Hand-over after the visit to a water-sports brand. They sell under their own name and have everything made under contract. They want a hand-held, twin-thruster underwater sea scooter for snorkellers and holiday divers, who steer with their bodies. They expect to sell 20,000 a year.

What they need:

- Thrust of at least 80 N.
- 20 minutes in the fast mode, in which their riding profile averages 378 W from the battery.
- Salt water down to 40 m, IP68, and air from -9 to 41 °C.
- It must fit a bag 600 mm wide, 250 mm long and 220 mm high, and weigh no more than 4 kg.
- If the rider lets go, it must stop and rise slowly, also in fresh water and with a camera on it that weighs 100 g under water.
- It may run only while both hands hold it. It must be possible to secure it against starting in the bag or in a child's hands.
- Each grip needs room for a gloved hand 80 mm wide.
- A 12 mm test finger must not reach the propellers from the front or the rear.
- Their customers fly. The battery must come out by hand, without tools, and hold no more than 160 Wh.
- It must take an ordinary action camera. The camera's foot has two 3 mm fingers that enter 3.2 mm slots, and an M5 cross screw.
- Sand gets in everywhere, so a rider must be able to reach the propellers for cleaning without tools.

The maker is a contract moulder of plastic consumer goods. Its moulds take at most two slides, and its people assemble with hand tools at benches.

The designer's answer:

**What 40 m and 80 N mean**

Sea water at 40 m presses with 1025 × 9.81 × 40 = 0.40 MPa. I design for 88 N of thrust, 44 N a side, to have a tenth in hand. The rider's fingers take the same 44 N at each handle. The run time needs 378 W × 1/3 h = 126 Wh.

**Where thrusters, hands and battery go**

| Choice | Taken | Alternative, and why it loses |
|---|---|---|
| Thrusters | Outside the hands, 407 mm apart | Close beside an 84 mm battery pod, 120 mm rings would sit only 102 mm off the middle and blow at the rider's chest |
| Hull | Floods; rigid foam gives the lift | Dry: a clamped 100 mm square of 2.6 mm wall sees 0.31 × 0.40 × (100/2.6)² = 180 MPa, about four times what ASA bears |
| Motors | Flooded | Dry: a seal must hold 0.40 MPa on a turning shaft, wears in sand, and keeps cooling water off the winding |
| Battery | 14 cells, 126 Wh | A third parallel row makes 21 cells and 189 Wh, over the 160 Wh limit |

An arched wing joins the two rings. The pod hangs under its middle, and a handle runs from the pod to each ring. The propellers turn opposite ways, so their torques cancel. The whole is 527 × 213 × 196 mm.

**From 44 N to a motor**

The propeller is 83 mm across on a 48 mm hub, which leaves 36 cm². With 60 mm of pitch at 3,500 rpm the water leaves at 3.5 m/s, and 1025 × 0.0036 × 3.5² = 45 N. A tenth of slip leaves only 45 × 0.9² = 36 N, so the blades need more pitch, and then a tank test.

| Per thruster | Needed | Given |
|---|---|---|
| Torque at 3,500 rpm | 0.65 N m (estimate) | 0.65 rated, 0.85 peak |
| Thrust bearing | 44 N | Grooved flange 15 mm across: 44 / 139 mm² = 0.32 MPa |
| Duct screws | 44 N forward | Four, 11 N each |

An outer-rotor motor drives the propeller directly, without a reducer. Its 4.96 mm shaft runs in two plastic bushings wetted by the sea. Thrust passes from the propeller through the rotor plate, a clip, the shaft, a collar and a washer to the rear bushing's flange.

The shafts take 2 × 0.65 × 367 = 477 W, which I estimate at 630 W from the battery. The controller holds the draw to 24 A, so full thrust needs 630 / 24 = 26 V. A full pack gives 29.4 V; as it empties, thrust falls.

Twelve spokes and a ring in the front grille leave gaps that pass a ball of about 11 mm; the rear guard leaves about 9 mm. The grille snaps into the duct's mouth and is meant to pull off by hand, which opens the propeller to cleaning.

**A battery that dives and flies**

Seven pairs of cells give 25.2 V and 5 Ah. At 24 A each cell gives 12 A against its 20 A rating, which leaves room for the cold.

The pack stays dry inside a flooded bay. Its 3.4 mm floor, as a clamped panel of 74 × 98 mm, would see 0.41 × 0.40 × (74/3.4)² = 78 MPa, over the 55 MPa yield of PC-ABS. Ribs in floor and roof therefore bear on the cell frames between the cells, never on a cell. Resin round the cells backs the walls and carries heat out; two tubes through it lead a failing cell's gas to a relief valve.

The pack slides up until two sprung latches catch. Two O-rings, squeezed by about a quarter, keep the contact pins dry. The contact boss lies 16 mm off centre, so the pack enters one way only.

**Both hands, and a lock**

Each trigger swings 7 degrees and brings a magnet from 6.7 to 3.0 mm from a potted Hall sensor. The drive needs both signals, so blocking one trigger is enough: a slider under one handle does that, and a ball plunger holds it at either end. A broken sensor lead reads as released.

**Leads and electronics**

One board drives both motors. It sits in a die-cast tray above the battery, where flood water cools it through two thermal pads. Three-core leads run through the wing arms and along a duct vane to the stators. Resin poured over board and plugs keeps the plugs' contacts out of the water.

**Pieces, materials and processes**

| Pieces | Material | Process, and what it asks |
|---|---|---|
| Main body, wing cover, pod cover, camera lug | ASA, for sun and salt | Moulded; the main body's front and rear slides meet on a crest in the rings |
| Floats | Rigid closed-cell polyurethane foam | Moulded; must resist crushing at 40 m |
| Ducts, propellers, triggers, latches, battery socket | PBT-GF30, stiff when wet | Moulded; one duct and one trigger serve both sides |
| Grilles, rear guards | PC, tough | Moulded; two slides form the grille's groove |
| Lock slider | Acetal | Moulded in two plates |
| Battery case, lid, cell frames, contact carrier | PC-ABS V0, flame-retardant | Moulded; the lid's O-ring seats are milled, so no seam crosses them |
| Cell strips | Copper | Blanked |
| Controller tray | Aluminium A380 | Die-cast, drilled, tapped, powder-coated |
| Motor bases, rotor plates | Aluminium 6061-T6 | Turned, anodised |
| Shafts | 316 steel | Turned, ground |
| Socket pins | Brass | Turned, gilded |
| Springs | 316 steel | Coiled |
| Controller board | FR4, four layers | Soldered by reflow |
| Labels | PET film | Die-cut |

Cells, stators, magnet rings, bushings, seals, valve, vent, sensors, plugs and screws are bought. A piece used twice needs 40,000 shots a year, about 670 hours at a minute each, so one mould per piece will do.

**Building it and opening it again**

1. Screw the camera lug into the main body from inside. Build each thruster on the bench, slide it into its ring from the front, and screw it on together with the rear guard.
2. Fit triggers, sensors and lock in the pod cover, and screw that under the main body.
3. Set in the controller, plug in the leads, run the drive, then pour the resin.
4. Screw on the wing cover with its float.
5. Build the battery apart: the battery maker sets the cells in their frames and welds on the strips; then wire board and contacts, put on the lid, pour the resin, glue on the case, and fit relief valve, vent and O-rings last. Pin the sprung latches to the pod cover, then push the battery in.

Two screws release a propeller once its grille is off.

**Check against the brief**

| Target | Verdict |
|---|---|
| 600 × 250 × 220 mm | Met: 527 × 213 × 196 |
| 4 kg | Met: 3.5 kg rated |
| 80 N | Missed below half charge, and not shown above it: without slip about 88 N on a full pack, but only about 80 at half charge. The torque and current for more pitch must be worked out. For 80 N, 630 × (80/88)^1.5 = 546 W, the controller must allow 26 A at 21 V; to be tested |
| 20 min at 378 W | Missed under load: 126 Wh is exactly enough, with nothing in hand, and at 7.5 A a cell gives less than its rating; full thrust would last 12 min. Cells of 3.0 Ah and 20 A bring 14 × 3.6 × 3.0 = 151 Wh; to be tested |
| 40 m, IP68 | To be tested, also for salt corrosion where steel sits in anodised aluminium |
| -9 to 41 °C | To be tested |
| Stops when released | Met: a released trigger gives 18 mT at worst, and the drive needs over 30 from both |
| Rises with a camera | Missed at the rated 3.5 kg: it displaces about 3.3 litres. The parts add up to about 3.2 kg, at which it would only hover: 3.2 + 0.1 = 3.3. The wing must grow into the bag's spare height by about 0.5 litres of foam, which at 0.15 kg a litre lifts 0.43 kg against the 0.3 missing at 3.5 kg. Weigh the first units and trim the foam to a slow rise |
| Both hands; can be secured | Met for both hands and in the bag, where the locked trigger gives 21 mT at worst. The slider alone misses for a child, who can slide it back: the owner must take the battery away, and the warning label must say so |
| 80 mm glove | Met: 90 mm between latch head and ring; on one side the lock's button stands about 2 mm proud under the first 11 mm |
| 12 mm finger | Met: 11 mm front, 9 mm rear |
| Battery out by hand, 160 Wh | Met for 126 Wh, and for 151; over 100 Wh the airline must approve it. Both sprung latches must be held open while the pack is drawn down against its O-rings; that is to be tested with wet hands |
| Camera foot | Met for the M5 screw, with a 5.3 mm hole. The slots narrow from 3.2 mm at the screw to about 3.05 at the tips of the 3 mm fingers, and must be widened there |
| Propellers reached without tools | Not shown: the grille should let go at 90 to 135 N, which is much for wet hands; it needs a grip or lower nibs, and a pull test. Nothing stops the drive while a grille is off, so the battery must come out first. A magnet in each grille and a sensor in its duct must cut the drive when they part, which takes two more leads and a grille that goes on at one angle only |
| 20,000 a year, two slides | Volume met: 670 hours a mould fit one shift. At most two slides are shown only for the main body, the grille and the lock slider; the other moulds must be laid out |
| Hand tools at benches | Missed for the cell strips, which need a laser welder; a battery maker must supply the cell block welded. A left propeller also fits the right motor; only the look of its blades and the test run catch a swap, so each must carry a moulded L or R |

Two more weaknesses stay open. Sand will wear the bushings, so they need a life test, and a harder material if they fail it. A failed motor or sensor can only be replaced by splicing its lead, because the plugs lie in resin; the buyer must agree to that, or the leads need sealed plugs outside it.

To the buyer: the model that follows doesn't yet contain the changes asked for above. All of them hold up its release, and so do your answers on who welds the cell block and on leads that can only be spliced.

design.py (build123d, millimetres) builds the pieces and their assembly, and ends with product, the parts list, where each made piece names the folder of its shop programs. Its other words: bodies: what moves as one, the first standing still; joins: how the copies of a body hold; joints: a tree, each at 0 in the pose drawn; after: joints that move first; holds_by: the pair that keeps a setting, or hand, or load; stops: copies that meet at the end of a range; followers: pushed along until they touch; springs: their two ends; cables: drawn only; order: each copy with the way it comes from, and how far; show: about six seconds of the product at work; stands: false if it is held, hung or bolted down; comes_out: pulls right out; carries: the load of its use; yearly: how many are made in a year; spec: the ratings, loads, sizes and flows of such a product; drives: what moves each axis; balances: it walks, flies, swims or balances. Part 1 of 3:

FILE: design.py
"""Twin-thruster underwater sea scooter: x along the span, the nose toward -y, the rings on z = 0."""
import math
from functools import cache

from build123d import *


UP, DOWN, FORE, AFT = (0, 0, 1), (0, 0, -1), (0, -1, 0), (0, 1, 0)
FACING_AFT = Plane.XZ.reverse()

# ---- Screws: M3 with thread lock in metal, 2.9 thread-forming in plastic
SCREW_D, CLEAR_D, TAP_D, PILOT_D, HEAD_D, HEAD_H = 3, 3.4, 2.5, 2.45, 5.6, 2.4
INSERT_D, INSERT_L = 4, 6  # heat-set
SEAT_T, WELL_D, BOSS_STEP = 2.4, 6.5, 3  # plastic under a head, the well over it, and the bosses' joint below a handle's seam
RECESS_D, RECESS_DEPTH, RECESS_PLAY = 5.6, 1.7, 0.2  # the recess in a boss, which its mate enters

# ---- Hull
WALL, DRAFT, PIN_DRAFT, RIB_DRAFT = 2.6, 0.7, 0.5, 0.55
SLOPE = math.tan(math.radians(DRAFT))
AXIS_X, AXIS_Z, RING_R = 203.5, 60, 60
CREST_Y, REAR_DRAFT = 30, 1.3  # the front and rear slides meet on this crest
BORE_R, BORE_DRAFT, LIP_R, LUG_Y, LUG_T = 55.7, 0.6, 0.6, 52, 3
EDGE_R, ARMPIT_R, ARM_END_Z, ARM_ANGLE = 5, 8.5, 120, 7
FLANK_X = (72, 110, 160)
# The back, from nose to tail: y, ridge x and z, depth of the hollow, heights at FLANK_X, angle at which the flank meets the ring
BACK = [(-138, 25, 170, 0, (150, 146, 140), 14), (-82, 31, 182, 3, (162, 150, 137), 13), (-26, 36, 190, 5, (172, 154, 136), 14),
        (30, 40, 196, 5.5, (182, 162, 140), 21), (58, 41, 197, 5.5, (185, 165, 141), 24), (86, 41, 191, 5.5, (181, 163, 141), 24)]
BELLY_Z, BELLY_RISE = 133, 0.06
BELLY = [(0, BELLY_Z), (40, BELLY_Z), (70, BELLY_Z), (100, 130), (135, 124.5)]
# The plan at PLAN_Z, from nose to tail: x, y, corner radius, lean of the edge that follows
PLAN_Z, PLAN = 140, [(0, -157, 37, 3), (104, -13, 42, 1), (275, 18, 0, 1), (275, 58, 0, 1), (140, 80, 150, 1), (0, 66, 200, 1)]
COVER_SEAM = [(0, 149.5), (25, 149.5), (70, 145), (105, 139.5), (140, 132.5), (170, 126.5),
              (187, 122), (193, 121), (194.5, 124), (196, 134), (198, 150)]
TONGUE_X, TONGUE_H, TONGUE_IN, SEAM_GAP, GLUE_GAP = 135, 3.5, 4.5, 0.1, 0.1
ROOM_END_X, CABLE_Y, CABLE_ANGLE, CABLE_SLOT = 192.5, 47, 108, (8.4, 19.5)  # the slot passes the motor's plug
WING_SCREW, POST_D = (139, 67.5, 128.5), 8  # under each arm, behind the handle, where a straight driver reaches it
MOTOR_LEAD, THIN_LEAD, LEAD_FORKS = 4.6, 2.2, [(85, 136.9), (140, 129.7)]  # the forks' x and z
LAMP_AT, LAMP_D = (0, 61.8, 143), 6  # the charge lamp faces the rider
LEASH_EYE, LEASH_HOLE = 64.2, 5.5  # behind the pod
FLOAT_X, FLOAT_Z, HANDLE_FLOAT = 178, 68, (98.5, 141)  # the float's tips and foot, and the ends of those in the handles
# Pod and battery: half width, front corner x and y, front, corner size, rear
FOOT_Z, MOUTH_Z, SEAM_Z, KNEE_Z = 25, 59, 86, 116
POD_FOOT, POD_MOUTH, POD_SEAM = (39.8, 39, -41, -51, 11, 53), (42, 41.1, -46, -56, 10, 56), (43.3, 42.3, -55, -66, 10, 58)
POD_KNEE, POD_HEEL, POD_TOE = (44.8, 42.3, -66, -78, 11, 59.5), (45.5, 40, -83, -96, 14, 60), (66, 25, -109, -123, 12, 61)
POD_LEAN = 0.05
# Handle, from root to ring: x, front, rear, height above and below its seam
HANDLE_ROOT, HANDLE_ANGLE = 46, 12
HANDLE = [(43, -42, 51, 20, 16.5), (44, -21, 47.5, 14, 16), (60, -4, 47, 14, 16), (88, 2.5, 50, 13.5, 16),
          (133, 12.5, 58, 13.5, 16), (140, 14, 59.2, 13.5, 16), (144, 14.8, 59.8, 13.5, 16), (144, 7, 66, 19, 21)]
HANDLE_SCREWS = [(100, 29), (123, 33.5)]  # under the labels
LABEL_AT, LABEL, LABEL_SWEEP, LABEL_DEPTH = (100, 28.7), (62, 18, 0.3), 11.5, 15.3
HANDLE_JOINT = 136  # a seam runs across each handle's underside here
BAY, BAY_R, BAY_PLAY = (37.6, 41.5), 10, 0.4  # half sizes of the battery's upper part
GUIDE_TOP, CHANNEL, SENSOR_FORK = 112, (37.2, 41.1), (70, 81)  # the bay's corner guides, and the sensor lead's way behind them
BAY_SCREWS = [(0, -47.6), (24, 47.6), (-24, 47.6)]
MOUNT_Y, MOUNT_Z, MOUNT_R = -112, 124, 7.5
MOUNT_PRONG, MOUNT_SLOT, MOUNT_HOLE = 3, 3.2, 5.3  # mates with the three-prong action camera mount, M5
MOUNT_FACE, MOUNT_SLOPE = 139.5, 22
MOUNT_PLUG, MOUNT_TOP, MOUNT_SCREWS = (25, 20), 154.5, [(-17.5, -105), (17.5, -105)]

# ---- Controls
PIVOT_X, PIVOT_Y, TRIGGER_SWING = 51, 9, 7
# Trigger, from its hub outward: distance from the pivot, front, half height
TRIGGER = [(1, -37, 5.8), (5, -36, 6), (8, -28, 10), (16, -24, 10), (25, -23.5, 10), (33, -23, 10)]
TRIGGER_END, TRIGGER_WALL, TRIGGER_RIBS = 37, 1.8, (18, 22.7, 27.4, 32.1)
HUB_HALF, SPRING_U, MAGNET_U, SPRING_SEAT = 7.2, 22.7, 30.5, -15
FIN = [(0, 6.1, 17.8, 2.5), (13.5, 13.4, 17.65, 2.2), (18, 13.5, 17.6, 2.1)]  # the lock's fin: y, from, to, thickness
STOP_Y, SENSOR, SENSOR_X, SENSOR_Y, MAGNET_D, MAGNET_H = 14, (6, 5, 13), 80.6, 18.2, 5, 3
LOCK_X, LOCK_Y, LOCK_Z, LOCK_TRAVEL, LOCK_BUTTON = -60.6, 26, 71.2, 6, (6.4, 14)
DETENT_Y, DETENT_Z, BALL_D, FLANGE_T, RAIL_X = 32.7, 85.5, 3, 1.6, 56.3
PLUNGER, PLUNGER_COLLAR, PLUNGER_TOP = (4, 5), (4.6, 1), DETENT_Z + 0.7  # mates with a GN 614 ball plunger of size 4
LATCH_X, LATCH_Y, LATCH_Z, LATCH_W, LATCH_SWING = 45.8, 17.5, 63.5, 28, 9
LATCH_PIN, LATCH_PIN_Y = 4, LATCH_Y - LATCH_W / 2 - 4.5
DRUM_AT, DRUM_R, NECK_R, NECK_Z, PANEL_DEPTH = (46.8, 64.9), 6, 4.6, 54.3, 0.5  # the latch's head, its neck, and the sunk panel in its face
LATCH_SPRING_X, LATCH_SEAT, PAD_Z, POCKET_Z, LEDGE_Z = 49.9, 67.2, 68.2, 78.2, 35.6
HOOK, HOOK_SLOPE, NOSE_Z, NOSE_TAPER = 1.6, 0.35, 29.4, 1.2  # the hook's face is square to the line from the pin
# Springs: outside, fitted length, wire
TRIGGER_SPRING, LATCH_SPRING = (5.4, STOP_Y + 2.2 - PIVOT_Y - SPRING_SEAT, 0.6), (5, POCKET_Z - LATCH_SEAT, 0.8)

# ---- Battery, inside
RIM_Z, PACK_TOP, CELL_Z, CELL_PITCH, CELL_L, CAP_H = 56.2, 114, 39.4, 19.2, 65, 1.2
CELL_ROW, CELL_TOP = CELL_PITCH * math.sin(math.radians(60)), CELL_Z + CELL_L
COLUMNS = [(1.5 - column) * CELL_ROW for column in range(4)]
CELLS = [(x, (k - (count - 1) / 2) * CELL_PITCH) for x, count in zip(COLUMNS, (4, 3, 4, 3)) for k in range(count)]
PAIRS = [(0, 1), (4, 5), (7, 8), (11, 12), (9, 13), (6, 10), (2, 3)]  # in series, from minus to plus
PLUS_UP = {k for p in PAIRS[::2] for k in p}
STRIP_T, STRIP_W, FRAME_LIP, FRAME_DEPTH, CASE_FLOOR = 0.3, 7, 1.4, 6, 3.4
END_SPOTS = [(0, 0), (CELL_PITCH, 0)]
LINK_SPOTS, TURN_SPOTS = [[*END_SPOTS, (CELL_PITCH / 2, CELL_ROW), last] for last in ((1.5 * CELL_PITCH, CELL_ROW), (2 * CELL_PITCH, 0))]
FRAME, FRAME_R, CUP, VENT_WINDOW, CHIMNEYS = (69.6, 77.4), 7.4, (18.65, 18.8), 10, [(-24, -33.6), (-24, 33.6)]
FRAME_TOP = CELL_TOP + FRAME_LIP
# Ribs lie between the cells of a column and bear on the frames' nodes, the solid spots between three cells
ROOF_RIBS, FLOOR_RIBS = [[(COLUMNS[column], k * CELL_PITCH) for column, rows in ribs for k in rows] for ribs in (
    ((0, (-1, 0, 1)), (1, (-1.5, 0.5, 1.5)), (2, (0,)), (3, (-0.5, 0.5))), ((0, (-1, 0, 1)), (3, (-1.5, -0.5, 0.5, 1.5))))]
NODE, RIB = CELL_ROW / 3, (13.4, 2)
FLOOR_RIB_T, RIB_HEAD = 2.5, (2.6, 10)  # a floor rib's head lies across its end
RIB_TOE = [(16.5, 33.6), (6.5, FOOT_Z + 2)]  # x and z; it runs out under the protection board
CARRIER_PEGS = [(COLUMNS[2] + NODE, -CELL_PITCH), (COLUMNS[1] - NODE, -CELL_PITCH / 2)]
STANDOFFS = [*((COLUMNS[1] + NODE, k * CELL_PITCH) for k in (-1.5, 0.5)), *((COLUMNS[2] - NODE, k * CELL_PITCH) for k in (-1, 1))]
BOSS_Y, BOSS_D, BOSS_H, CONTACT_X, ORING_Z = -16, 22.2, 10, 4.6, (4, 7.2)  # off centre, so that the pack goes in one way only
BMS, BMS_Z, CASE_WALL, BRIM_Z, LAP = (32, 68, 6), 36, 2.8, MOUTH_Z - 0.5, 3
CONTACT_D, CONTACT_L, CONTACT_SUNK, CARRIER_T = 5.5, 15.5, 1.5, 1.2
BOSS_POCKET, VENT_PATCH, POTTING_Z, ROOF_T, VALVE_AT, VALVE_D = 6, (6, 0.3), 57.2, 3, (-8, 19), 7
DAM_W, STAND_PIPE, PIPE_WALL, VENT_BORE, CHIMNEY_JOINT = 1.8, 3.4, 1.1, 4.4, POTTING_Z - 3
ORING_SEAT, ORING_W, BOSS_STOCK, BOSS_FOOT = 20.3, 2.1, 0.4, 0.4  # the grooves mate with 20 x 1.5 O-rings; the boss is cut down to its foot
SOCKET_MOUTH, SOCKET_ROOF = PACK_TOP + 0.9, PACK_TOP + BOSS_H + 0.9

# ---- Controller
TRAY, TRAY_Z, TRAY_H, TRAY_WALL, EAR_H = (38.5, 43.5), 128, 25, 2.2, 6
BOARD, BOARD_R, BOARD_Z, BOARD_T = (70, 80), 3, 134, 1.6
PIN_HOLE, PHASE_HOLE, PHASE_PITCH = 3.7, 2.2, 5.5
PARTS_H, CAN, CANS = 2.6, 10.2, [(0, 6), (-19, -22.3), (19, -22.3)]
BOARD_SCREWS, BOARD_THREAD, BOARD_DRILL = [(x, y) for x in (-30, 30) for y in (-35.5, 6.5)], 6, 8
SOCKET_CIRCLE, SOCKET_D, SEAL_GROOVE, SPIGOT_H = 17.2, 50, (21, 23.1, 1.15), 1.5  # the groove mates with a 42 x 1.5 O-ring
SOCKET_SCREWS, INTERLOCK_Y = [(side * SOCKET_CIRCLE, BOSS_Y) for side in (-1, 1)], BOSS_Y - SOCKET_CIRCLE
PAD_AT, PAD, PAD_GAP = (18, 24.5), (30, 19, 1), 0.8
MOTOR_SOCKET, SENSOR_SOCKET, LAMP_SOCKET, SOCKET_H, PLUG_H = (18.5, 36.5), (31, -26), (0, 36.5), 7, 5
MOTOR_PLUG, SENSOR_PLUG, SLEEVE = (17, 5.6), (5.5, 9), (17.6, 8.4)
CORE_D, JACKET_Y = 1.8, 23  # a motor lead's three cores, and where its jacket ends
BOARD_TOP = BOARD_Z + BOARD_T
PLUG_Z = BOARD_TOP + SOCKET_H + PLUG_H / 2
PIN = [(1.5, -16.5), (2, -15.7), (2, -7.4), (2.25, -6.9), (2.25, 0), (3.25, 0), (3.25, 2), (1.75, 2), (1.75, 5)]  # mates with a 4 mm socket

# ---- Thruster, about its own axis
GRILLE_R, GRILLE_Y, GRILLE_DOME, GRILLE_RING, GRILLE_HUB, SPOKES, CLOCK = 45.5, -25, 10, 30.5, 13.5, 12, 5
DUCT_Y, DUCT_IN, VANE_Y, VANES, WEB_Y, WEB_T = -21, 43.3, 44, 5, 31, 3
SWEEP, SLEEVE_Y, SLEEVE_GAP, BLOCKS = 10.3, 7, 0.45, (120, 300)
NIBS, NIB_Y, NIB_W, NIB_H, SPIGOT_PLAY, SPIGOT_L = (45, 135, 225, 315), -14, 3.6, 0.77, 0.12, 10.5  # the grille snaps over the nibs
LAND_PLAY = 0.27  # behind the spigot's groove, where it bulges between the nibs
LUG_ANGLES, LUG_R, LUG_SPAN, LUG_PILOT = (50, 170, 230, 350), 50, 30, (5.3, 1.3)
HUB_R, HUB_Y, HUB_END, DOME_H, VENT_R, VENT_D, CROWN_RING = 23.5, -8, 29, 12, 18, 2.6, 5.6
BLADES, BLADE_R, BLADE_ANGLE, BLADE_Y = 4, 41.5, 30, (2.5, 13.5)  # 60 mm of pitch: 44 N at 3500 rpm and 0.65 N m
PROP_SCREW_R, PROP_SCREWS, PROP_SEAT, DRAINS, DRAIN_D = 13.5, (90, 270), -13.6, (45, 135, 225, 315), 6
SHAFT_D, SHAFT_END, SHAFT_SEAT_D, SHAFT_STEP = 4.96, 42, 4, -0.3
CLIP_D, CLIP_W, CLIP_LAND = 3.2, 0.7, 3.96  # the groove of the clip that backs the rotor plate's press fit against the thrust
TUBE_Y, TUBE_D, BUSH_D, FLANGE_Y, FLANGE_D, SPIGOT_D, LEAD_IN = 1, 12, 7, 27, 34, 16, 0.3
BUSH_BORE, THRUST_D = 5.06, 15  # pressed in, the bore closes to 5.02
STATOR_Y, STATOR_L, STATOR_D, ROTOR_D, ROTOR_IN = 5, 16, 35, 42, 39.2
MOTOR_SCREW_R, MOTOR_SCREWS = 13, (48, 180, 312)  # uneven, so that the base goes on one way only
LEAD_R, LEAD_NOTCH, LEAD_ANGLES = 12, 6, (CABLE_ANGLE, -CABLE_ANGLE)
PLUG_WINDOW, PLUG_WINDOW_R = (9.4, 18.5), 14.2  # in the duct's web; it passes the motor's plug
# Turned outlines, as radius and y
BASE = [(TUBE_D / 2 - 0.5, TUBE_Y), (TUBE_D / 2, TUBE_Y + 0.5), (TUBE_D / 2, STATOR_Y + STATOR_L), (7.5, STATOR_Y + STATOR_L), (7.5, FLANGE_Y),
        (FLANGE_D / 2, FLANGE_Y), (FLANGE_D / 2, WEB_Y), (SPIGOT_D / 2, WEB_Y), (SPIGOT_D / 2, WEB_Y + 1.5), (SPIGOT_D / 2 - 0.5, WEB_Y + 2)]
PLATE = [(ROTOR_D / 2 - 0.5, HUB_Y), (ROTOR_D / 2, HUB_Y + 0.5), (ROTOR_D / 2, HUB_Y + 2.5), (ROTOR_IN / 2 - 0.03, HUB_Y + 2.5),
         (ROTOR_IN / 2 - 0.03, HUB_Y + 5), (ROTOR_IN / 2 - 0.5, HUB_Y + 5.5), (5, HUB_Y + 5.5), (5, SHAFT_STEP)]
SHAFT = [(CLIP_LAND / 2 - 0.3, HUB_Y - 2), (CLIP_LAND / 2, HUB_Y - 1.7), (CLIP_LAND / 2, HUB_Y - CLIP_W), (CLIP_D / 2, HUB_Y - CLIP_W),
         (CLIP_D / 2, HUB_Y), (CLIP_LAND / 2, HUB_Y), (SHAFT_SEAT_D / 2 + 0.012, HUB_Y + 0.3), (SHAFT_SEAT_D / 2 + 0.012, SHAFT_STEP),
         (SHAFT_D / 2, SHAFT_STEP), (SHAFT_D / 2, SHAFT_END - 0.5), (SHAFT_D / 2 - 0.5, SHAFT_END)]


# ---- Curves and plain features
def polar(r, angle, x=0, z=0):
    return x + r * math.cos(math.radians(angle)), z + r * math.sin(math.radians(angle))


def curve(points):
    """A smooth cubic that the points guide; it starts and ends on the first and the last."""
    spans = len(points) - 3
    return Edge.make_bspline(points, [0] * 3 + list(range(spans + 1)) + [spans] * 3, 3)


def both(half):
    return [(-p[0], *p[1:]) for p in half[:0:-1]] + list(half)


def inset(points, by):
    """An open polygon, moved to its right."""
    ways = [Vector(b[0] - a[0], b[1] - a[1]).normalized() for a, b in zip(points, points[1:])]
    mitres = [(a + b) * (by / (1 + a.dot(b))) for a, b in zip(ways[:1] + ways, ways + ways[-1:])]
    return [(p[0] + m.Y, p[1] - m.X) for p, m in zip(points, mitres)]


def blend(loops, count=7):
    """Loops along the Bezier curve that the given loops guide."""
    def at(rows, t):
        return rows[0] if len(rows) == 1 else at([[[p + (q - p) * t for p, q in zip(e, f)] for e, f in zip(a, b)] for a, b in zip(rows, rows[1:])], t)
    return [at(loops, k / (count - 1)) for k in range(count)]


def lofted(*runs):
    """One solid through runs of loops that follow each other; the first loop and the last are flat."""
    wires = [[Wire([curve(edge) for edge in loop]) for loop in run] for run in runs]
    faces = [face for run in wires for face in Shell.make_loft(run, ruled=len(run) == 2).faces()]
    return Solid(Shell([Face(wires[0][0]), *faces, Face(wires[-1][-1])])).fix()


def cone(at, d0, d1, length, way=UP):
    plane = Plane(origin=at, z_dir=way)
    return Solid.make_cylinder(d0 / 2, length, plane) if d0 == d1 else Solid.make_cone(d0 / 2, d1 / 2, length, plane)


def post(at, d, length, way=UP, draft=DRAFT):
    """A boss or a core pin: d across at its root, and drafted."""
    return cone(at, d, d - 2 * length * math.tan(math.radians(draft)), length, way)


def block(at, width, depth, height, r=0, draft=DRAFT, plane=Plane.XY):
    """A rib, pad or pocket that stands on at (hangs, if height is negative), and is drafted."""
    with BuildPart() as part:
        with BuildSketch(Plane(origin=at, x_dir=plane.x_dir, z_dir=plane.z_dir * math.copysign(1, height))):
            RectangleRounded(width, depth, r) if r else Rectangle(width, depth)
        extrude(amount=abs(height), taper=draft)
    return part.part.solid()


def along_y(outline, y0, y1):
    """An outline of (x, z) corners, drawn from y0 to y1."""
    return Solid.extrude(Face(Wire.make_polygon([(x, y0, z) for x, z in outline])), (0, y1 - y0, 0))


def turned(profile, at=(0, 0, 0)):
    """A profile of (r, y) corners, revolved about a line along y."""
    return Solid.revolve(Face(Wire.make_polygon([(r, y, 0) for r, y in profile])), 360, Axis.Y).translate(at)


def pair(*solids):
    return [*solids, *(s.mirror(Plane.YZ) for s in solids)]


def around(solid, angles):
    """Copies about the thruster's axis, at angles seen from the front."""
    return [solid.rotate(Axis.Y, -a) for a in angles]


def bolt_circle(r, angles, y):
    """Places round the thruster's axis, for holes that run along it."""
    return Locations(*[Plane.XZ.offset(-y) * Pos(*polar(r, angle)) for angle in angles])


def evenly(count, first=0):
    return [first + 360 * k / count for k in range(count)]


# ---- The skin: wing with its rings, pod, handles
def belly_rise(y):
    return (CREST_Y - y) * BELLY_RISE if y < CREST_Y else (y - CREST_Y) * SLOPE


def ring_r(y):
    return RING_R - (CREST_Y - y) * SLOPE if y < CREST_Y else RING_R - (y - CREST_Y) * math.tan(math.radians(REAR_DRAFT))


def underside(y):
    """The belly's guide points, the centre of the armpit, and the angle at which that touches the ring."""
    reach = ring_r(y) + ARMPIT_R
    angle = 180 - math.degrees(math.asin((ARM_END_Z + belly_rise(y) * 0.75 - ARMPIT_R - AXIS_Z) / reach))
    pit = polar(reach, angle, AXIS_X, AXIS_Z)
    arm = polar(ARMPIT_R, 90 - ARM_ANGLE, *pit)
    return [*((x, z + belly_rise(y)) for x, z in BELLY), polar(10, 180 - ARM_ANGLE, *arm), arm], pit, angle


def wing_section(row, wall=0):
    y, ridge_x, ridge, hollow, flank, meets = row
    belly, pit, angle = underside(y)
    meet = polar(ring_r(y), 90 - meets, AXIS_X, AXIS_Z)
    back = [(0, ridge - hollow), (ridge_x * 0.25, ridge - hollow), (ridge_x * 0.5, ridge - hollow), (ridge_x - 9, ridge - 0.3),
            (ridge_x + 1, ridge + 0.5),
            (ridge_x + 10, ridge - 3), *zip(FLANK_X, flank), polar(25, 180 - meets, *meet), meet]
    back, belly = inset(both(back), wall), inset(both(belly), -wall)
    root = polar(ring_r(y) - wall, angle, AXIS_X, AXIS_Z)
    arcs = [(back[-1], (AXIS_X, AXIS_Z - ring_r(y) + wall), root), (root, polar(ARMPIT_R + wall, 15, *pit), belly[-1])]
    return Wire([*(curve([(x, y, z) for x, z in line]) for line in (back, belly)),
                 *(Edge.make_three_point_arc(*[(side * x, y, z) for x, z in arc]) for arc in arcs for side in (1, -1))])


def plan_outline(z, inward, lean):
    moved = [inward + (z - PLAN_Z) * math.tan(math.radians(row[3] if lean is None else lean)) for row in PLAN]
    lines = [inset([a[:2], b[:2]], -by) for a, b, by in zip(PLAN, PLAN[1:], moved)]
    lines = [[(0, 0), (0, 1)], *lines, [(0, 0), (0, 1)]]
    corners = [Axis((*a, 0), Vector(b) - Vector(a)).intersect(Axis((*c, 0), Vector(d) - Vector(c))) for (a, b), (c, d) in zip(lines, lines[1:])]
    corners = [(c.X, c.Y, row[2] and row[2] + by * (1 if k in (1, 5) else -1)) for k, (c, row, by) in enumerate(zip(corners, PLAN, moved))]
    corners += [(-x, y, r) for x, y, r in corners[-2:0:-1]]
    with BuildSketch(Plane.XY.offset(z)) as outline:
        Polygon(*[c[:2] for c in corners], align=None)
        for x, y, r in corners:
            if r:
                fillet(outline.vertices().sort_by_distance((x, y, 0))[0], r)
    return outline.sketch.face().outer_wire()


@cache
def plan(inward=0, lean=None, low=-5, high=205):
    return Solid.make_loft([plan_outline(z, inward, lean) for z in (low, high)], ruled=True)


@cache
def wing(wall=0):
    """Wing and rings as one body, with the bores still full; with wall, the room under its back."""
    halves = []
    for rows in (BACK[:4], BACK[3:]):
        half = (Solid.make_loft([wing_section(row, wall) for row in rows]) & plan(wall)).solid()
        on_crest = lambda shape: any(abs(v.Y - CREST_Y) < 0.01 for v in shape.vertices())
        halves.append(half.fillet(EDGE_R - wall, {edge for face in half.faces() if on_crest(face) for edge in face.edges() if not on_crest(edge)}))
    return halves[0].fuse(halves[1]).solid()


@cache
def over_floor(wall):
    """All that lies above the wing's floor, out to the rings."""
    def section(y):
        belly, pit, _ = underside(y)
        belly, low = inset(both(belly), -wall), polar(ARMPIT_R + wall, 8, *pit)
        end = [low, (low[0] + 1, 100), (ROOM_END_X - 0.5, 100), (ROOM_END_X + 2, 210)]
        edges = [curve([(x, y, z) for x, z in belly]), Edge.make_line((-end[-1][0], y, 210), (end[-1][0], y, 210))]
        for side in (1, -1):
            edges.append(Edge.make_three_point_arc(*[(side * x, y, z) for x, z in (belly[-1], polar(ARMPIT_R + wall, 45, *pit), low)]))
            edges += [Edge.make_line((side * a[0], y, a[1]), (side * b[0], y, b[1])) for a, b in zip(end, end[1:])]
        return Wire(edges)
    halves = [Solid.make_loft([section(row[0]) for row in rows]) for rows in (BACK[:4], BACK[3:])]
    return halves[0].fuse(halves[1]).cut(*pair(cone((AXIS_X, -150, AXIS_Z), 2 * (BORE_R + wall + 0.5), 2 * (BORE_R + wall + 0.5), 250, AFT))).solid()


def over_cover_seam(lift=0):
    line = [(x, -160, z) for x, z in inset(both(COVER_SEAM), -lift)]
    rest = [line[-1], (line[-1][0], -160, 230), (line[0][0], -160, 230), line[0]]
    return Solid.extrude(Face(Wire([curve(line), *map(Edge.make_line, rest, rest[1:])])), (0, 270, 0))


def pod_loop(row, z, wall=0):
    side, corner_x, corner_y, front, bend, rear = row
    shoulder = side - (CREST_Y - corner_y) * SLOPE
    flank = lambda y: corner_x + (shoulder - corner_x) * min(1, 2 * (y - corner_y) / (CREST_Y - corner_y)) + (y - corner_y) * SLOPE
    fore = [(0, front), (corner_x * 0.3, front), (corner_x - bend, corner_y - bend * 0.45), (corner_x, corner_y),
            *((flank(y), y) for y in (corner_y + bend, (corner_y + CREST_Y) / 2, CREST_Y - 12)), (side, CREST_Y)]
    aft = [(0, rear + 2), (side * 0.35, rear + 2), (side - 13, rear + 0.7),
           *((side - (y - CREST_Y) * SLOPE, y) for y in (rear, rear - 13, CREST_Y + 5, CREST_Y))]
    lines = inset(both(fore), -wall), inset(both(aft), wall)[::-1]
    for line in lines:
        line[0], line[-1] = (math.copysign(side - wall, line[0][0]), CREST_Y), (math.copysign(side - wall, line[-1][0]), CREST_Y)
    return [[Vector(x, y, z(y) if callable(z) else z) for x, y in line] for line in lines]


@cache
def pod(wall=0):
    """The pod from its mouth up to where it flares into the belly; with wall, the room in it."""
    belly = lambda up: lambda y: BELLY_Z + belly_rise(y) + wall + up
    flare = blend([pod_loop(POD_SEAM, SEAM_Z + 1, wall), pod_loop(POD_KNEE, KNEE_Z, wall), pod_loop(POD_HEEL, belly(-1.5), wall),
                   pod_loop(POD_TOE, belly(0.6), wall / 4)], 9)
    return lofted([pod_loop(POD_MOUTH, MOUTH_Z + wall, wall), flare[0]], flare, [flare[-1], pod_loop(POD_TOE, 147 + wall, wall / 4)])


def seam_z(x):
    return SEAM_Z - (abs(x) - HANDLE_ROOT) * math.tan(math.radians(HANDLE_ANGLE))


def under_pod_seam(lift=0, reach=160):
    return along_y([(x, z + lift) for x, z in both([(0, -20), (reach, -20), (reach, seam_z(reach)), (HANDLE_ROOT, SEAM_Z)])[::-1] if x], -170, 120)


def handle_loop(row, wall, widest, place=None):
    x, front, rear, up, down = row
    up, down, keel, loop = up - wall, down - wall, (front + rear) / 2, []
    for end, full in ((front + wall, 0.9), (rear - wall, 0.8)):
        reach = end - CREST_Y
        line = [(CREST_Y, up), (CREST_Y + reach * 0.3, up - abs(reach) * 0.01), (CREST_Y + reach * full, up * 0.9), (end, widest + 3.5),
                (end, widest - 3.5),
                (keel + (end - keel) * full, -down), (keel + (end - keel) * 0.35, -down), (keel, -down)]
        loop.append([Vector(place(y, seam_z(x) + z) if place else x, y, seam_z(x) + z) for y, z in line])
    return [loop[0], loop[1][::-1]]


@cache
def handle(wall=0, widest=2):
    """The handle at +x, flared into pod and ring; its widest line lies off the seam, which gives the draft."""
    side = lambda deep: lambda y, z: POD_SEAM[0] + (z - SEAM_Z) * POD_LEAN - abs(y - CREST_Y) * SLOPE - deep - wall
    ring = lambda deep: lambda y, z: AXIS_X - math.sqrt((ring_r(y) - deep - wall) ** 2 - (z - AXIS_Z) ** 2)
    loop = lambda k, place=None: handle_loop(HANDLE[k], wall, widest, place)
    root, tip = blend([loop(0, side(0.8)), loop(1, side(-1)), loop(2), loop(3)]), blend([loop(4), loop(5), loop(6, ring(-0.8)), loop(7, ring(0.6))])
    return lofted([loop(0, lambda y, z: 34), root[0]], root, [root[-1], tip[0]], tip, [tip[-1], loop(7, lambda y, z: 158)])


def bore_r(y):
    return BORE_R + abs(y - LUG_Y) * math.tan(math.radians(BORE_DRAFT))


def bore(more=0):
    return turned([(0, -20), *((bore_r(y) + more, y) for y in (-20, LUG_Y, 95)), (0, 95)], (AXIS_X, 0, AXIS_Z))


def ring_room(gap):
    return turned([(0, -20), *((ring_r(y) + gap, y) for y in (-20, CREST_Y, 95)), (0, 95)], (AXIS_X, 0, AXIS_Z))


def trigger_place(side):
    return Pos(side * PIVOT_X, PIVOT_Y, seam_z(PIVOT_X)) * Rot(0, HANDLE_ANGLE if side > 0 else 180 - HANDLE_ANGLE, 0)


def trigger_window():
    half = [(-3.9, 0), (-2.2, 6.6), (3.5, 7.2), (9, 9.8), (13, 10.5), (35.5, 10.5), (37.2, 4.8), (38, 0)]
    return along_y(half + [(u, -w) for u, w in half[-2:0:-1]], -170, STOP_Y - PIVOT_Y - 0.3).moved(trigger_place(1))


def on_handle(x, y, w=0):
    """A place on the handle at +x, w above its seam."""
    return Pos(x, y, seam_z(x)) * Rot(0, HANDLE_ANGLE, 0) * Pos(0, 0, w)


def pivot_boss(way):
    """The boss above (1) or below (-1) the trigger's hub, and the conical seat in it."""
    face = (trigger_place(1) * Pos(0, 0, way * (HUB_HALF + 0.2)))
    at = face.position
    boss = post(at + Vector(0, 0, way * 14), 7.8, 16, (0, 0, -way)) & cone((0, 0, 0), 30, 30, 20, (0, 0, way)).moved(face)
    return boss.solid(), cone((0, 0, -0.4 * way), 4.1, 2.3, 3.6, (0, 0, way)).moved(face)


def in_shell(features):
    """Ribs and bosses, ended in the middle of the wall that they stand on."""
    return [s for f in features for s in (f & handle(WALL / 2)).solids()]


def ring_flat():
    # Thins the ring's wall where the handle meets it
    end = [(17, 40), (17.4, 74.5), (20, 76.6), (48, 76.6), (55.6, 73), (56, 40)]
    return Solid.make_loft([Wire.make_polygon([(x - (z - 40) * SLOPE, y, z) for y, z in end]) for x in (140, 145.2)], ruled=True)


def mount_plug(play=0):
    return block((0, MOUNT_Y, MOUNT_TOP), MOUNT_PLUG[0] + 2 * play, MOUNT_PLUG[1] + 2 * play, MOUNT_Z + 1 - MOUNT_TOP, 2)


def ring_lugs():
    with BuildPart() as lug:
        with BuildSketch(Plane.XZ.offset(-LUG_Y)):
            with Locations((LUG_R + 1.4, 0)):
                RectangleRounded(11.8, 9.6, 2)
            with Locations((LUG_R, 0)):
                Circle(RECESS_D / 2, mode=Mode.SUBTRACT)
        extrude(amount=-LUG_T)
    return [s.translate((side * AXIS_X, 0, AXIS_Z)) for side in (1, -1) for s in around(lug.part.solid(), LUG_ANGLES)]


def cable_slot():
    return block((polar(RING_R - 3, CABLE_ANGLE, AXIS_X)[0] - 1, LUG_Y - 0.5 - CABLE_SLOT[1] / 2, 121), *CABLE_SLOT, -16, 1.5)


def screw_groove():
    # Sinks the wing screw's head in the belly
    x, y, z = WING_SCREW
    return block((x, 82, z - 5 + 0.15), WELL_D + 0.4, 10, 82 - y + WELL_D / 2, draft=PIN_DRAFT, plane=Plane.XZ)


def lamp_hole():
    return post(Vector(LAMP_AT) + Vector(0, 8, 0), LAMP_D + 0.2, 8.5, FORE, PIN_DRAFT)


def fork(x, y, z, lead_d, foot):
    """A rib on the floor, with a slot that grips the lead whose middle lies at z."""
    top = z + lead_d / 2 + 0.3
    slot = block((x, y, top + 0.1), 4, lead_d + 0.04, -lead_d - 0.7, draft=PIN_DRAFT)
    return block((x, y, foot), 2, lead_d + 4.2, top - foot, draft=PIN_DRAFT).cut(slot)


def cover_posts():
    """Where each post of the wing cover ends: on an ear of the controller tray, or on a pad in an arm."""
    return [*((x, y, TRAY_Z + EAR_H) for x, y in BAY_SCREWS), *((side * WING_SCREW[0], WING_SCREW[1], WING_SCREW[2] + WALL) for side in (-1, 1))]


def wedge_relief():
    # Cores out the wedge between flank and bore, from the rear
    front, rear = [(198.5, 110), (198.5, 121), (221, 112.8)], [(197.2, 110), (197.2, 126), (226.5, 112.3)]
    swept = lambda outline, y: Wire.make_polygon([(x, y + (x - AXIS_X) * math.tan(math.radians(SWEEP)), z) for x, z in outline])
    return Solid.make_loft([swept(front, 7.6), swept(rear, 100)], ruled=True)


def is_lip(edge):
    """Whether that edge is where a ring's bore ends."""
    return all(abs(p.Y - LUG_Y) > 3 and abs(math.hypot(abs(p.X) - AXIS_X, p.Z - AXIS_Z) - bore_r(p.Y)) < 0.01
               for p in edge.positions([0, 0.3, 0.6, 1]))


def make_wing_cover():
    with BuildPart() as cover:
        add(wing())
        add(over_cover_seam(SEAM_GAP), mode=Mode.INTERSECT)
        add(wing(WALL), mode=Mode.SUBTRACT)
        # Hollow posts for the inserts that its five screws go into
        add([post(at, POST_D, 70, draft=-PIN_DRAFT) & wing().translate((0, 0, -WALL / 2)) for at in cover_posts()])
        add([post(at, INSERT_D + 0.02, 70, draft=PIN_DRAFT) & wing().translate((0, 0, 0.3 - WALL)) for at in cover_posts()], mode=Mode.SUBTRACT)
    return cover.part


def make_main_body():
    lower = under_pod_seam()
    handle_room = (handle(WALL, -2) & along_y([(30, 50), (143.15, 50), (142.5, 110), (30, 110)], -60, 80)).solid()
    tongue = plan(WALL + 0.15, None, 120, 160).cut(over_cover_seam(TONGUE_H)) & over_cover_seam(-1) & block((0, 0, 100), 2 * TONGUE_X, 300, 70)
    with BuildPart() as body:
        add(wing().cut(over_cover_seam()))
        add(tongue)
        add([pod().cut(lower), *pair(handle().cut(lower).solid())])
        add((over_floor(WALL) & plan(TONGUE_IN, -1, 95, 170)).solids(), mode=Mode.SUBTRACT)
        add(pod(WALL), mode=Mode.SUBTRACT)
        add(pair(handle_room), mode=Mode.SUBTRACT)
        add(pair(ring_flat()), mode=Mode.SUBTRACT)
        add(pair((block((WING_SCREW[0], WING_SCREW[1] + 1, WING_SCREW[2] - 5), WELL_D + 5, 13.4, 5 + WALL) & over_floor(WALL / 2)).solid()))
        add(pair(*(fork(x, CABLE_Y, z, MOTOR_LEAD, z - 4) for x, z in LEAD_FORKS)))
        add(pair(bore(), trigger_window()), mode=Mode.SUBTRACT)
        fillet(body.edges().filter_by(is_lip), LIP_R)
        add(pair(wedge_relief(), cable_slot(), screw_groove(), post(cover_posts()[-1], CLEAR_D + 0.1, WALL + 1, DOWN)), mode=Mode.SUBTRACT)
        add(lamp_hole(), mode=Mode.SUBTRACT)
        add(ring_lugs())
        # In the handles: screw bosses, pivot seats, the lock's notched rail and the rail that holds its flange down
        boss, seat = pivot_boss(1)
        add(pair(*in_shell([boss, *(post((x, y, seam_z(x) + 15), 8, 15 + BOSS_STEP, DOWN) for x, y in HANDLE_SCREWS)])))
        add(pair(seat), mode=Mode.SUBTRACT)
        for x, y in HANDLE_SCREWS:
            joint = (x, y, seam_z(x) - BOSS_STEP)
            add(pair(post(joint, RECESS_D, RECESS_DEPTH)), mode=Mode.SUBTRACT)
            add(pair(post(joint, PILOT_D, 13.8, draft=PIN_DRAFT)), mode=Mode.SUBTRACT)
        rails = [block((-LOCK_X, DETENT_Y - LOCK_TRAVEL / 2, 100), 2.6, 14, PLUNGER_TOP + 0.25 - 100),
                 block((RAIL_X, LOCK_Y - 1.5, 100), 2.2, 25.4, LOCK_Z + FLANGE_T + 0.2 - 100, draft=PIN_DRAFT)]
        add([rail.mirror(Plane.YZ) for rail in in_shell(rails)])
        with BuildSketch(Plane.YZ.offset(LOCK_X)):
            with Locations(*[(DETENT_Y - k * LOCK_TRAVEL, DETENT_Z + BALL_D / 2 / math.cos(math.radians(25))) for k in (0, 1)]):
                Polygon((0, 0), polar(2.5, 205), polar(2.5, -25), align=None)
        extrude(amount=2, both=True, mode=Mode.SUBTRACT)
        # Pillars that carry and locate the controller tray, each tied to the pod's wall
        for x, y in BAY_SCREWS:
            add(block((x, y + math.copysign(20, y), SEAM_Z), 2.2, 36, 28, draft=PIN_DRAFT) & pod(WALL / 2))
            add(post((x, y, SEAM_Z), 8.6, TRAY_Z - SEAM_Z, draft=PIN_DRAFT))
            add([post((x, y, TRAY_Z), 4.3, TRAY_Z - SEAM_Z, DOWN, PIN_DRAFT), post((x, y, SEAM_Z), RECESS_D, RECESS_DEPTH),
                 post((x, y, TRAY_Z), RECESS_D, RECESS_DEPTH, DOWN)], mode=Mode.SUBTRACT)
        # Window and bosses for the camera lug
        add([post((x, y, 140), 6.8, MOUNT_TOP - 140) & pod(WALL / 2).fuse(block((x, y, 142.5), 9, 9, 15)) for x, y in MOUNT_SCREWS])
        add([mount_plug(0.15), *(post((x, y, MOUNT_TOP), PILOT_D, 11.5, DOWN) for x, y in MOUNT_SCREWS)], mode=Mode.SUBTRACT)
    return body.part


def latch_lugs():
    """The two bulges that carry a latch's pin."""
    def loop(y, out, r):
        line = [(40.5, LATCH_Z - r + 0.2), (out - r, LATCH_Z - r + 0.3), (out, LATCH_Z - r + 0.4), (out + 0.1, LATCH_Z + 1),
                (out + 0.3, LATCH_Z + 6), (out + 0.6, 78)]
        points = [Vector(x, y, z) for x, z in line]
        return [points, [points[-1], Vector(45, y, 78), Vector(42, y, 78), Vector(40.5, y, 78)],
                [Vector(40.5, y, z) for z in (78, 70, 65, line[0][1])]]
    out, lugs = LATCH_X + 4.2, []
    front, rear = [(8, 0.3, 4.4), (10, -3, 4), (12, -7.8, 2.8), (28, -8.9, 2)], [(10, 0.3, 4.4), (12, -3, 4), (12.5, -8.9, 2)]
    for way, rows in ((-1, front), (1, rear)):
        y = LATCH_Y + way * (LATCH_W / 2 + 0.3)
        face = [[p + Vector(0, way * (p.Z - 78) * -0.012, 0) for p in edge] for edge in loop(y, out, 4.4)]
        lugs.append(lofted(blend([face, *(loop(y + way * run, out + more, r) for run, more, r in rows)], 2 * len(rows))))
    return lugs


def latch_pin_hole(more=0):
    return cone((LATCH_X, LATCH_PIN_Y, LATCH_Z), LATCH_PIN - 0.04 + more, LATCH_PIN - 0.04 + more, 70, AFT)


def lock_slot(reach=20):
    return block((LOCK_X, LOCK_Y - LOCK_TRAVEL / 2, LOCK_Z + 0.5), LOCK_BUTTON[0] + 0.6, LOCK_BUTTON[1] + LOCK_TRAVEL + 0.2, -reach, 2.5)


def label_place(side, lift=0):
    place = on_handle(*LABEL_AT, -LABEL_DEPTH + lift) * Rot(0, 0, LABEL_SWEEP)
    at, run, up = place.position, place.x_axis.direction, place.z_axis.direction
    return Plane((side * at.X, at.Y, at.Z), (side * run.X, run.Y, run.Z), (side * up.X, up.Y, up.Z)).location


def bay_room(play=BAY_PLAY):
    """The room that the pack's upper part slides into."""
    return block((0, 0, BRIM_Z), 2 * (BAY[0] + play), 2 * (BAY[1] + play), GUIDE_TOP + 1 - BRIM_Z, BAY_R + play, RIB_DRAFT)


def bay_guides():
    # One in each corner, tied to the pod's wall; a sensor's lead runs down behind a rear one, which keeps it from the pack
    foot, corner, web_y = MOUTH_Z + 1.5, (BAY[0] - BAY_R, BAY[1] - BAY_R, BRIM_Z), CHANNEL[1] - THIN_LEAD - 0.1
    guide = block((34, CHANNEL[1], foot), 9, 6.8, GUIDE_TOP - foot, draft=PIN_DRAFT) & post(corner, 2 * BAY_R + 4.8, 60, draft=RIB_DRAFT)
    web, tie = (block((x, web_y, foot), width, 2.2, top - foot, draft=PIN_DRAFT) for x, width, top in ((36, 6.6, GUIDE_TOP), (41, 10, 76)))
    rear = guide.fuse(web, tie).cut(bay_room()).solid()
    return pair(*((s & pod(WALL / 2)).solid() for s in (rear, rear.mirror(Plane.XZ))))


def handle_joint():
    return (block((HANDLE_JOINT, 35, 40), 0.8, 70, 40, draft=0).cut(handle(0.4))).solids().sort_by(SortBy.VOLUME)[-1]

def make_pod_cover():
    lower = under_pod_seam()
    spring_at = (trigger_place(1) * Pos(SPRING_U, 0, 0)).position
    with BuildPart() as cover:
        add([pod() & lower, *pair((handle() & lower).solid())])
        add([*pair(*latch_lugs()), block((0, LEASH_EYE - 3.2, SEAM_Z), LEASH_HOLE + 7, 18, -4, 5.5)])
        add([*pair(handle_joint()), cone((0, LEASH_EYE, SEAM_Z + 1), LEASH_HOLE, LEASH_HOLE + 0.2, 6, DOWN)], mode=Mode.SUBTRACT)
        add(pod(WALL), mode=Mode.SUBTRACT)
        add(pair(handle(WALL)), mode=Mode.SUBTRACT)
        add(pair(block((42.5, LATCH_Y - LATCH_W / 2 - 4.8, 79), 10, 5, -12.7, 1.5), block((41.3, LATCH_Y - LATCH_W / 2 - 7.8, 79), 7, 4, -17.4, 1.5),
                 block((42.5, LATCH_Y + LATCH_W / 2 + 4, 79), 10, 3.6, -11.4, 1), block((41.2, LATCH_Y + LATCH_W / 2 + 9.6, 79), 5.4, 2.2, -11.8, 0.8),
                 block((39.8, LATCH_Y - LATCH_W / 2 - 12.5, 79), 5, 7, -17.2, 1)), mode=Mode.SUBTRACT)
        # It runs right up to the rings
        add(pair(ring_room(0.15), trigger_window()), mode=Mode.SUBTRACT)
        add([bay_room(), block((0, 0, BRIM_Z), 2 * BAY[0] + 3.2, 2 * BAY[1] + 3.2, 3, BAY_R + 1.6, 30)], mode=Mode.SUBTRACT)
        add(bay_guides())
        # Screw wells, each with a spigot that locates the main body
        wells = [(x, y, MOUTH_Z + 1, SEAM_Z) for x, y in BAY_SCREWS]
        add([post((x, y, low), 9.5, top - low, draft=PIN_DRAFT) for x, y, low, top in wells])
        add(pair(*in_shell([post((x, y, seam_z(x) - BOSS_STEP - 15), 9.6, 15) for x, y in HANDLE_SCREWS])))
        wells += [(side * x, y, seam_z(x) - 16, seam_z(x) - BOSS_STEP) for x, y in HANDLE_SCREWS for side in (1, -1)]
        add([post((x, y, top), RECESS_D - RECESS_PLAY * (1 if (x, y) in BAY_SCREWS else 3), RECESS_DEPTH - RECESS_PLAY) for x, y, low, top in wells])
        add([post((x, y, low - 3), WELL_D, top - SEAT_T - low + 3, draft=PIN_DRAFT) for x, y, low, top in wells], mode=Mode.SUBTRACT)
        with Locations(*[(x, y, top) for x, y, low, top in wells]):
            Hole(CLEAR_D / 2, SEAT_T + 0.5)
        # Trigger pivot, its two stops, the spring's cradle, the sensor's pocket and a fork for its lead
        boss, seat = pivot_boss(-1)
        sensor_z = seam_z(SENSOR_X) - SENSOR[2] / 2
        add(pair(*in_shell([boss, block((spring_at.X, STOP_Y + 1.9, 62), 8.6, 4.2, 21.5, draft=PIN_DRAFT),
                            block((SENSOR_X, SENSOR_Y, 60), SENSOR[0] + 3.6, SENSOR[1] + 3.8, 23, draft=PIN_DRAFT),
                            block((90.3, STOP_Y + 1.13, 60), 4.4, 2.4, 19, draft=PIN_DRAFT), block((91.4, STOP_Y + 5, 60), 1.8, 9, 17),
                            block((90.4, PIVOT_Y - 3.7, 60), 2.4, 4, 16, draft=PIN_DRAFT),
                            fork(SENSOR_FORK[0], CHANNEL[1], SENSOR_FORK[1], THIN_LEAD, 66)])))
        add(pair(seat, block((SENSOR_X, SENSOR_Y, 84), SENSOR[0] + 0.5, SENSOR[1] + 0.5, sensor_z - 84, draft=PIN_DRAFT)), mode=Mode.SUBTRACT)
        add(pair(block((SENSOR_X, SENSOR_Y, sensor_z), SENSOR[0] - 2, SENSOR[1], -6.5)), mode=Mode.SUBTRACT)
        add(pair(cone((spring_at.X, STOP_Y - 1, spring_at.Z), 5.7, 5.7, 3.2, AFT),
                 block((spring_at.X, STOP_Y + 0.6, spring_at.Z), 5.7, 3.2, 6, draft=0)), mode=Mode.SUBTRACT)
        # Latch pins, and the springs' towers, each tied to the trigger's boss and with a pad that stops the latch
        add(pair(post((LATCH_SPRING_X, LATCH_Y, PAD_Z + 1), LATCH_SPRING[0] + 3.6, POCKET_Z - PAD_Z + 0.8),
                 block((LATCH_SPRING_X, LATCH_Y - 4.5, 71), 4, 2, 5.5), block((LATCH_SPRING_X, LATCH_Y, 71), 9, 9.6, PAD_Z - 71, 1.5)))
        add(pair(post((LATCH_SPRING_X, LATCH_Y, PAD_Z - 1), LATCH_SPRING[0] + 0.6, POCKET_Z - PAD_Z + 1), latch_pin_hole()), mode=Mode.SUBTRACT)
        # The lock's slot, the collar that it slides on, and the rib that backs its rail against a squeezed trigger
        collar = block((-LOCK_X, LOCK_Y - LOCK_TRAVEL / 2, 62), LOCK_BUTTON[0] + 3.8, LOCK_BUTTON[1] + LOCK_TRAVEL + 3.4, LOCK_Z - 62, 4)
        backing = block((RAIL_X - 7.55, DETENT_Y - LOCK_TRAVEL, 62), 13, 2.4, 21.5, draft=PIN_DRAFT)
        add([feature.mirror(Plane.YZ) for feature in in_shell([collar, backing])])
        add([lock_slot(), block((LOCK_X, LOCK_Y - 2.1, LOCK_Z + 6), LOCK_BUTTON[0] + 4.3, 27.2, -6, 1)], mode=Mode.SUBTRACT)
        add([block((0, 0, 0), LABEL[0] + 0.6, LABEL[1] + 0.6, -2, 1.3, 15).moved(label_place(side)) for side in (1, -1)], mode=Mode.SUBTRACT)
    return cover.part


def float_pockets():
    # Room in the float for the battery, the controller, the pillars, the camera lug, the cover's posts, the lamp and the leads
    groove, aslant, low = Plane((0, 0, 0), (1, 0, -0.16), (0.16, 0, 1)), Plane.XY.rotated((0, 0, 57)), MOUTH_Z
    room = lambda x, y, width, depth, top, r=0, foot=low: block((x, y, foot), width, depth, top - foot, r, RIB_DRAFT)
    return [room(0, 0, 2 * TRAY[0] + 2.8, 2 * TRAY[1] + 3.2, TRAY_Z + TRAY_H + 0.3, 5), room(0, 37.25, 130, 165, KNEE_Z + 4),
            room(0, -60, 4.6, 50, 115), room(0, MOUNT_Y - 7, 46, 42, MOUNT_TOP + 6, 3, 120),
            room(LAMP_AT[0], 48.5, 11.5, 49, PLUG_Z + 16.5, 2),
            *(room(x, y - math.copysign(2, y), POST_D + 3, 15, TRAY_Z + EAR_H + 1, 4) for x, y in BAY_SCREWS),
            *(post((x, y, 130), POST_D + 2.4, 70, draft=RIB_DRAFT) for x, y in BAY_SCREWS),
            *pair(room(38, 12, 30, 17, 162.5, 3, 115), block((59, 30, 115), 44, 9, 47, 3, RIB_DRAFT, aslant),
                  room(76, CABLE_Y - 1, 32, 14, 146, 3, 115),
                  block((137, CABLE_Y, 116.9), 114, 12, 16.5, 0, 1, groove), room(WING_SCREW[0], WING_SCREW[1] + 5, 14, 24, 160, 3, 115),
                  room(SENSOR_SOCKET[0] + 4.8, 12.5, 17, 55, TRAY_Z + TRAY_H + 4, 3, 115), room(49, 12, 32, 114, TRAY_Z + 3, 3, 115))]


def over_tongue():
    """All above the main body's rim and its tongue."""
    return over_cover_seam(0.5).cut(block((0, 0, 100), 2 * TONGUE_X + 2, 300, 70).cut(over_cover_seam(TONGUE_H + 0.5)))


def make_float():
    # Rigid closed-cell foam that fills the wing, the chin and the front of the pod
    skin = WALL + 0.25
    beside_rim = block((0, 0, 100), 400, 340, 70, draft=0).cut(over_tongue()).cut(plan(TONGUE_IN + 0.6, -1, 95, 175))
    fill = (wing(skin) & block((0, 0, 116), 2 * FLOAT_X, 300, 95, draft=-1)).solids().sort_by(SortBy.VOLUME)[-1]
    with BuildPart() as foam:
        add(fill.translate((0, 0, 0.15)))  # up against the wing cover, which it is bonded to
        add(pod(skin) & block((0, -30, FLOAT_Z), 140, 200, 78, draft=0))
        add([*beside_rim.solids(), *pair(ring_room(-0.6)), *float_pockets()], mode=Mode.SUBTRACT)
    return foam.part


def make_right_handle_float():
    # The same foam fills the handle beyond the trigger
    start, end = HANDLE_FLOAT
    ends = [(x + way * lean, seam_z(x) + rise) for x, way, rises in ((start, 1, (20, 0, -20)), (end, -1, (-20, 0, 20)))
            for rise, lean in zip(rises, (0.4, 0, 0.4))]
    with BuildPart() as foam:
        add(handle(WALL + 0.7, 0).translate((0, 0, -0.6)))  # down on the pod cover, which it is bonded to
        add(along_y(ends, -20, 80), mode=Mode.INTERSECT)
        add([post((x, y, seam_z(x) - 20), 10.8, 40, draft=1) for x, y in HANDLE_SCREWS], mode=Mode.SUBTRACT)
    return foam.part


def make_left_handle_float():
    with BuildPart() as foam:
        add(mirror(make_right_handle_float(), Plane.YZ, mode=Mode.PRIVATE))
    return foam.part


def mount_face(lift=0):
    """All below the camera lug's plate, which lies in the slope of the chin."""
    roof = [(-40, 90), (40, 90), (40, MOUNT_FACE + 1.5 + lift), (0, MOUNT_FACE + lift), (-40, MOUNT_FACE + 1.5 + lift)]
    return along_y(roof, MOUNT_Y - 30, MOUNT_Y + 30).rotate(Axis((0, MOUNT_Y, MOUNT_FACE), (1, 0, 0)), -MOUNT_SLOPE)


def make_camera_lug():
    width = 3 * MOUNT_PRONG + 2 * MOUNT_SLOT
    with BuildPart() as prongs:
        with BuildSketch(Plane.YZ):
            with Locations((MOUNT_Y, MOUNT_Z)):
                Circle(MOUNT_R)
                Polygon((-MOUNT_R, 0), (MOUNT_R, 0), (MOUNT_R + 0.3, 22), (-MOUNT_R - 0.3, 22), align=None)
        extrude(amount=width, both=True)
        add(block((0, MOUNT_Y, MOUNT_Z + 22), width + 0.4, 30, -32, draft=RIB_DRAFT), mode=Mode.INTERSECT)
    with BuildPart() as lug:
        add([prongs.part, mount_plug().cut(mount_face())])
        add(block((0, MOUNT_Y + 2, MOUNT_TOP), 43, 26, SEAT_T, 9))
        add([block((side * (MOUNT_PRONG + MOUNT_SLOT) / 2, MOUNT_Y, MOUNT_Z - 8), MOUNT_SLOT + 0.15, 20, 16.5, draft=RIB_DRAFT) for side in (1, -1)],
            mode=Mode.SUBTRACT)
        add([block((0, MOUNT_Y, MOUNT_TOP + 3), 20.6, 15.6, -28.5, 1).cut(mount_face(2.6)),
             block((0, MOUNT_Y, MOUNT_TOP), 11, 10.6, MOUNT_Z + 11 - MOUNT_TOP, 1)], mode=Mode.SUBTRACT)
        add(post((0.5 - width / 2, MOUNT_Y, MOUNT_Z), 12.8, 3.8, (-1, 0, 0), 2))
        with BuildSketch(Plane.YZ.offset(-width / 2 - 0.3)):
            with Locations((MOUNT_Y, MOUNT_Z)):
                RegularPolygon(4 + GLUE_GAP, 6, major_radius=False)
        extrude(amount=-5, mode=Mode.SUBTRACT)
        with Locations(Plane.YZ * Pos(MOUNT_Y, MOUNT_Z)):
            Hole(MOUNT_HOLE / 2)
        with Locations(*[(x, y, MOUNT_TOP) for x, y in MOUNT_SCREWS]):
            Hole(CLEAR_D / 2, SEAT_T + 1)
    return lug.part


def make_label():
    with BuildPart() as label:
        with BuildSketch():
            RectangleRounded(LABEL[0], LABEL[1], 1.5)
        extrude(amount=-LABEL[2])
    return label.part


# ---- Triggers, lock, latches
def trigger_loop(u, front, half, skew=0, shoulder=0.86):
    side = [(2, half), (front * 0.3, half + front * 0.005), (front + 5, half * shoulder + front * 0.015), (front + 0.6, half * shoulder * 0.62)]
    points = [Vector(u + skew * y, y, w) for y, w in [*side, (front - 0.4, 0), *((y, -w) for y, w in side[::-1])]]
    return [points, [points[-1] + (points[0] - points[-1]) * (k / 3) for k in range(4)]]


def make_trigger():
    rows = [trigger_loop(*row) for row in TRIGGER]
    (_, tip, tip_half), (_, end, end_half) = TRIGGER[0], TRIGGER[-1]
    nose = blend([trigger_loop(-2, tip + 3, 1, -0.04), trigger_loop(-1.2, tip, tip_half, -0.02), rows[0]], 5)
    finish = blend([rows[-1], trigger_loop(TRIGGER_END - 1.5, end + 0.2, end_half, 0.03), trigger_loop(TRIGGER_END, end + 3.5, 2, 0.07)], 5)
    hollow = [trigger_loop(u, front + TRIGGER_WALL + 0.6, half - TRIGGER_WALL) for u, front, half in TRIGGER[1:-1]]
    hollow = [trigger_loop(2.4, tip + 2.6, tip_half - TRIGGER_WALL, -0.012), *hollow,
              trigger_loop(TRIGGER_END - 3, end + 2.4, end_half - TRIGGER_WALL, 0.03)]
    pad = lambda u: min(blend(rows, 80), key=lambda loop: abs(loop[0][0].X - u))[0][4].Y + 0.4
    shell = lofted(nose, blend(rows, 11), finish)
    with BuildPart() as trigger:
        add(shell)
        add([lofted(blend([trigger_loop(u - 1.6, pad(u - 1.6) + 0.5, end_half - 1.3), trigger_loop(u, pad(u) - 3.2, end_half + 0.5, 0, 1.12),
                           trigger_loop(u + 1.6, pad(u + 1.6) + 0.5, end_half - 1.3)], 5)) for u in TRIGGER_RIBS])
        add(lofted(blend(hollow, 9)), mode=Mode.SUBTRACT)
        split(bisect_by=Plane.XZ, keep=Keep.TOP)
        with BuildSketch(Plane.XZ):
            Polygon((0, -HUB_HALF - 3), (1.1, -HUB_HALF - 3), (1.9, -HUB_HALF), (2.3, -HUB_HALF), (2.3, HUB_HALF), (1.9, HUB_HALF),
                    (1.1, HUB_HALF + 3), (0, HUB_HALF + 3), align=None)
        revolve(axis=Axis.Z)
        # Inside: a web, the spring's seat and peg, the magnet's tube; behind: the web runs on as the lock's fin, and a stop tab
        fin = lambda y, start, stop, thick: Wire.make_polygon([(u, y, w * thick / 2) for u, w in ((start, -1), (stop, -1), (stop, 1), (start, 1))])
        _, start, stop, thick = FIN[0]
        root, draw = end - 3, -tip * math.tan(math.radians(PIN_DRAFT))
        inside = [Solid.make_loft([fin(tip, start - draw, stop + draw, thick + 2 * draw), fin(*FIN[0])]),
                  block((SPRING_U, root, 0), 2, 9, SPRING_SEAT - root, plane=FACING_AFT),
                  post((MAGNET_U, root, 0), 8.3, -root, AFT)]
        add([*(feature & shell.translate((0, 0.9, 0)) for feature in inside),
             block((SPRING_U, SPRING_SEAT, 0), 1.7, 3.7, 5, draft=3, plane=FACING_AFT)])
        add([post((MAGNET_U, -MAGNET_H, 0), MAGNET_D + 2 * GLUE_GAP, 3, AFT, 0), post((MAGNET_U, -MAGNET_H, 0), 4.2, 17.5, FORE)], mode=Mode.SUBTRACT)
        add([Solid.make_loft([fin(*row) for row in FIN], ruled=True), block((TRIGGER_END + 1.5, 0, 0), 6, 6, 1.8, plane=Plane.XZ)])
    return trigger.part


def make_lock_slider():
    tower_top, flange = PLUNGER_TOP - PLUNGER_COLLAR[1] - LOCK_Z, LOCK_BUTTON[0] + 3.6
    with BuildPart() as slider:
        # Under the rail, the flange runs on forward as a tongue, so that it cannot tip
        add([block((0, 0.9, 0), flange, 20.2, FLANGE_T, 1), block((flange / 4, -8.5, 0), flange / 2, 10, FLANGE_T, 1),
             block((0, 0, 0), *LOCK_BUTTON, -6, 2.6)])
        fillet(slider.faces().sort_by(Axis.Z)[0].edges(), 1)
        add(block((0, DETENT_Y - LOCK_Y, 0), 6.4, 6.4, tower_top, 0.8, PIN_DRAFT))
        add([block((0, y, -5.8), 3.8, 1.2, -0.8, 0.4, 10) for y in (-4.2, -1.4, 1.4, 4.2)])
        add([post((0, DETENT_Y - LOCK_Y, tower_top), PLUNGER[0] - 0.05, PLUNGER[1] - 0.8, DOWN, 0),
             post((0, DETENT_Y - LOCK_Y, tower_top), 3.4, tower_top - 1.8, DOWN, PIN_DRAFT), block((0, -1.5, 2), 3, 7.6, -6, 1)], mode=Mode.SUBTRACT)
    return slider.part


def recess_x(z):
    """The floor of the recess that a latch lies in, on the battery's side."""
    return 38.2 + (z - LEDGE_Z) * 0.035
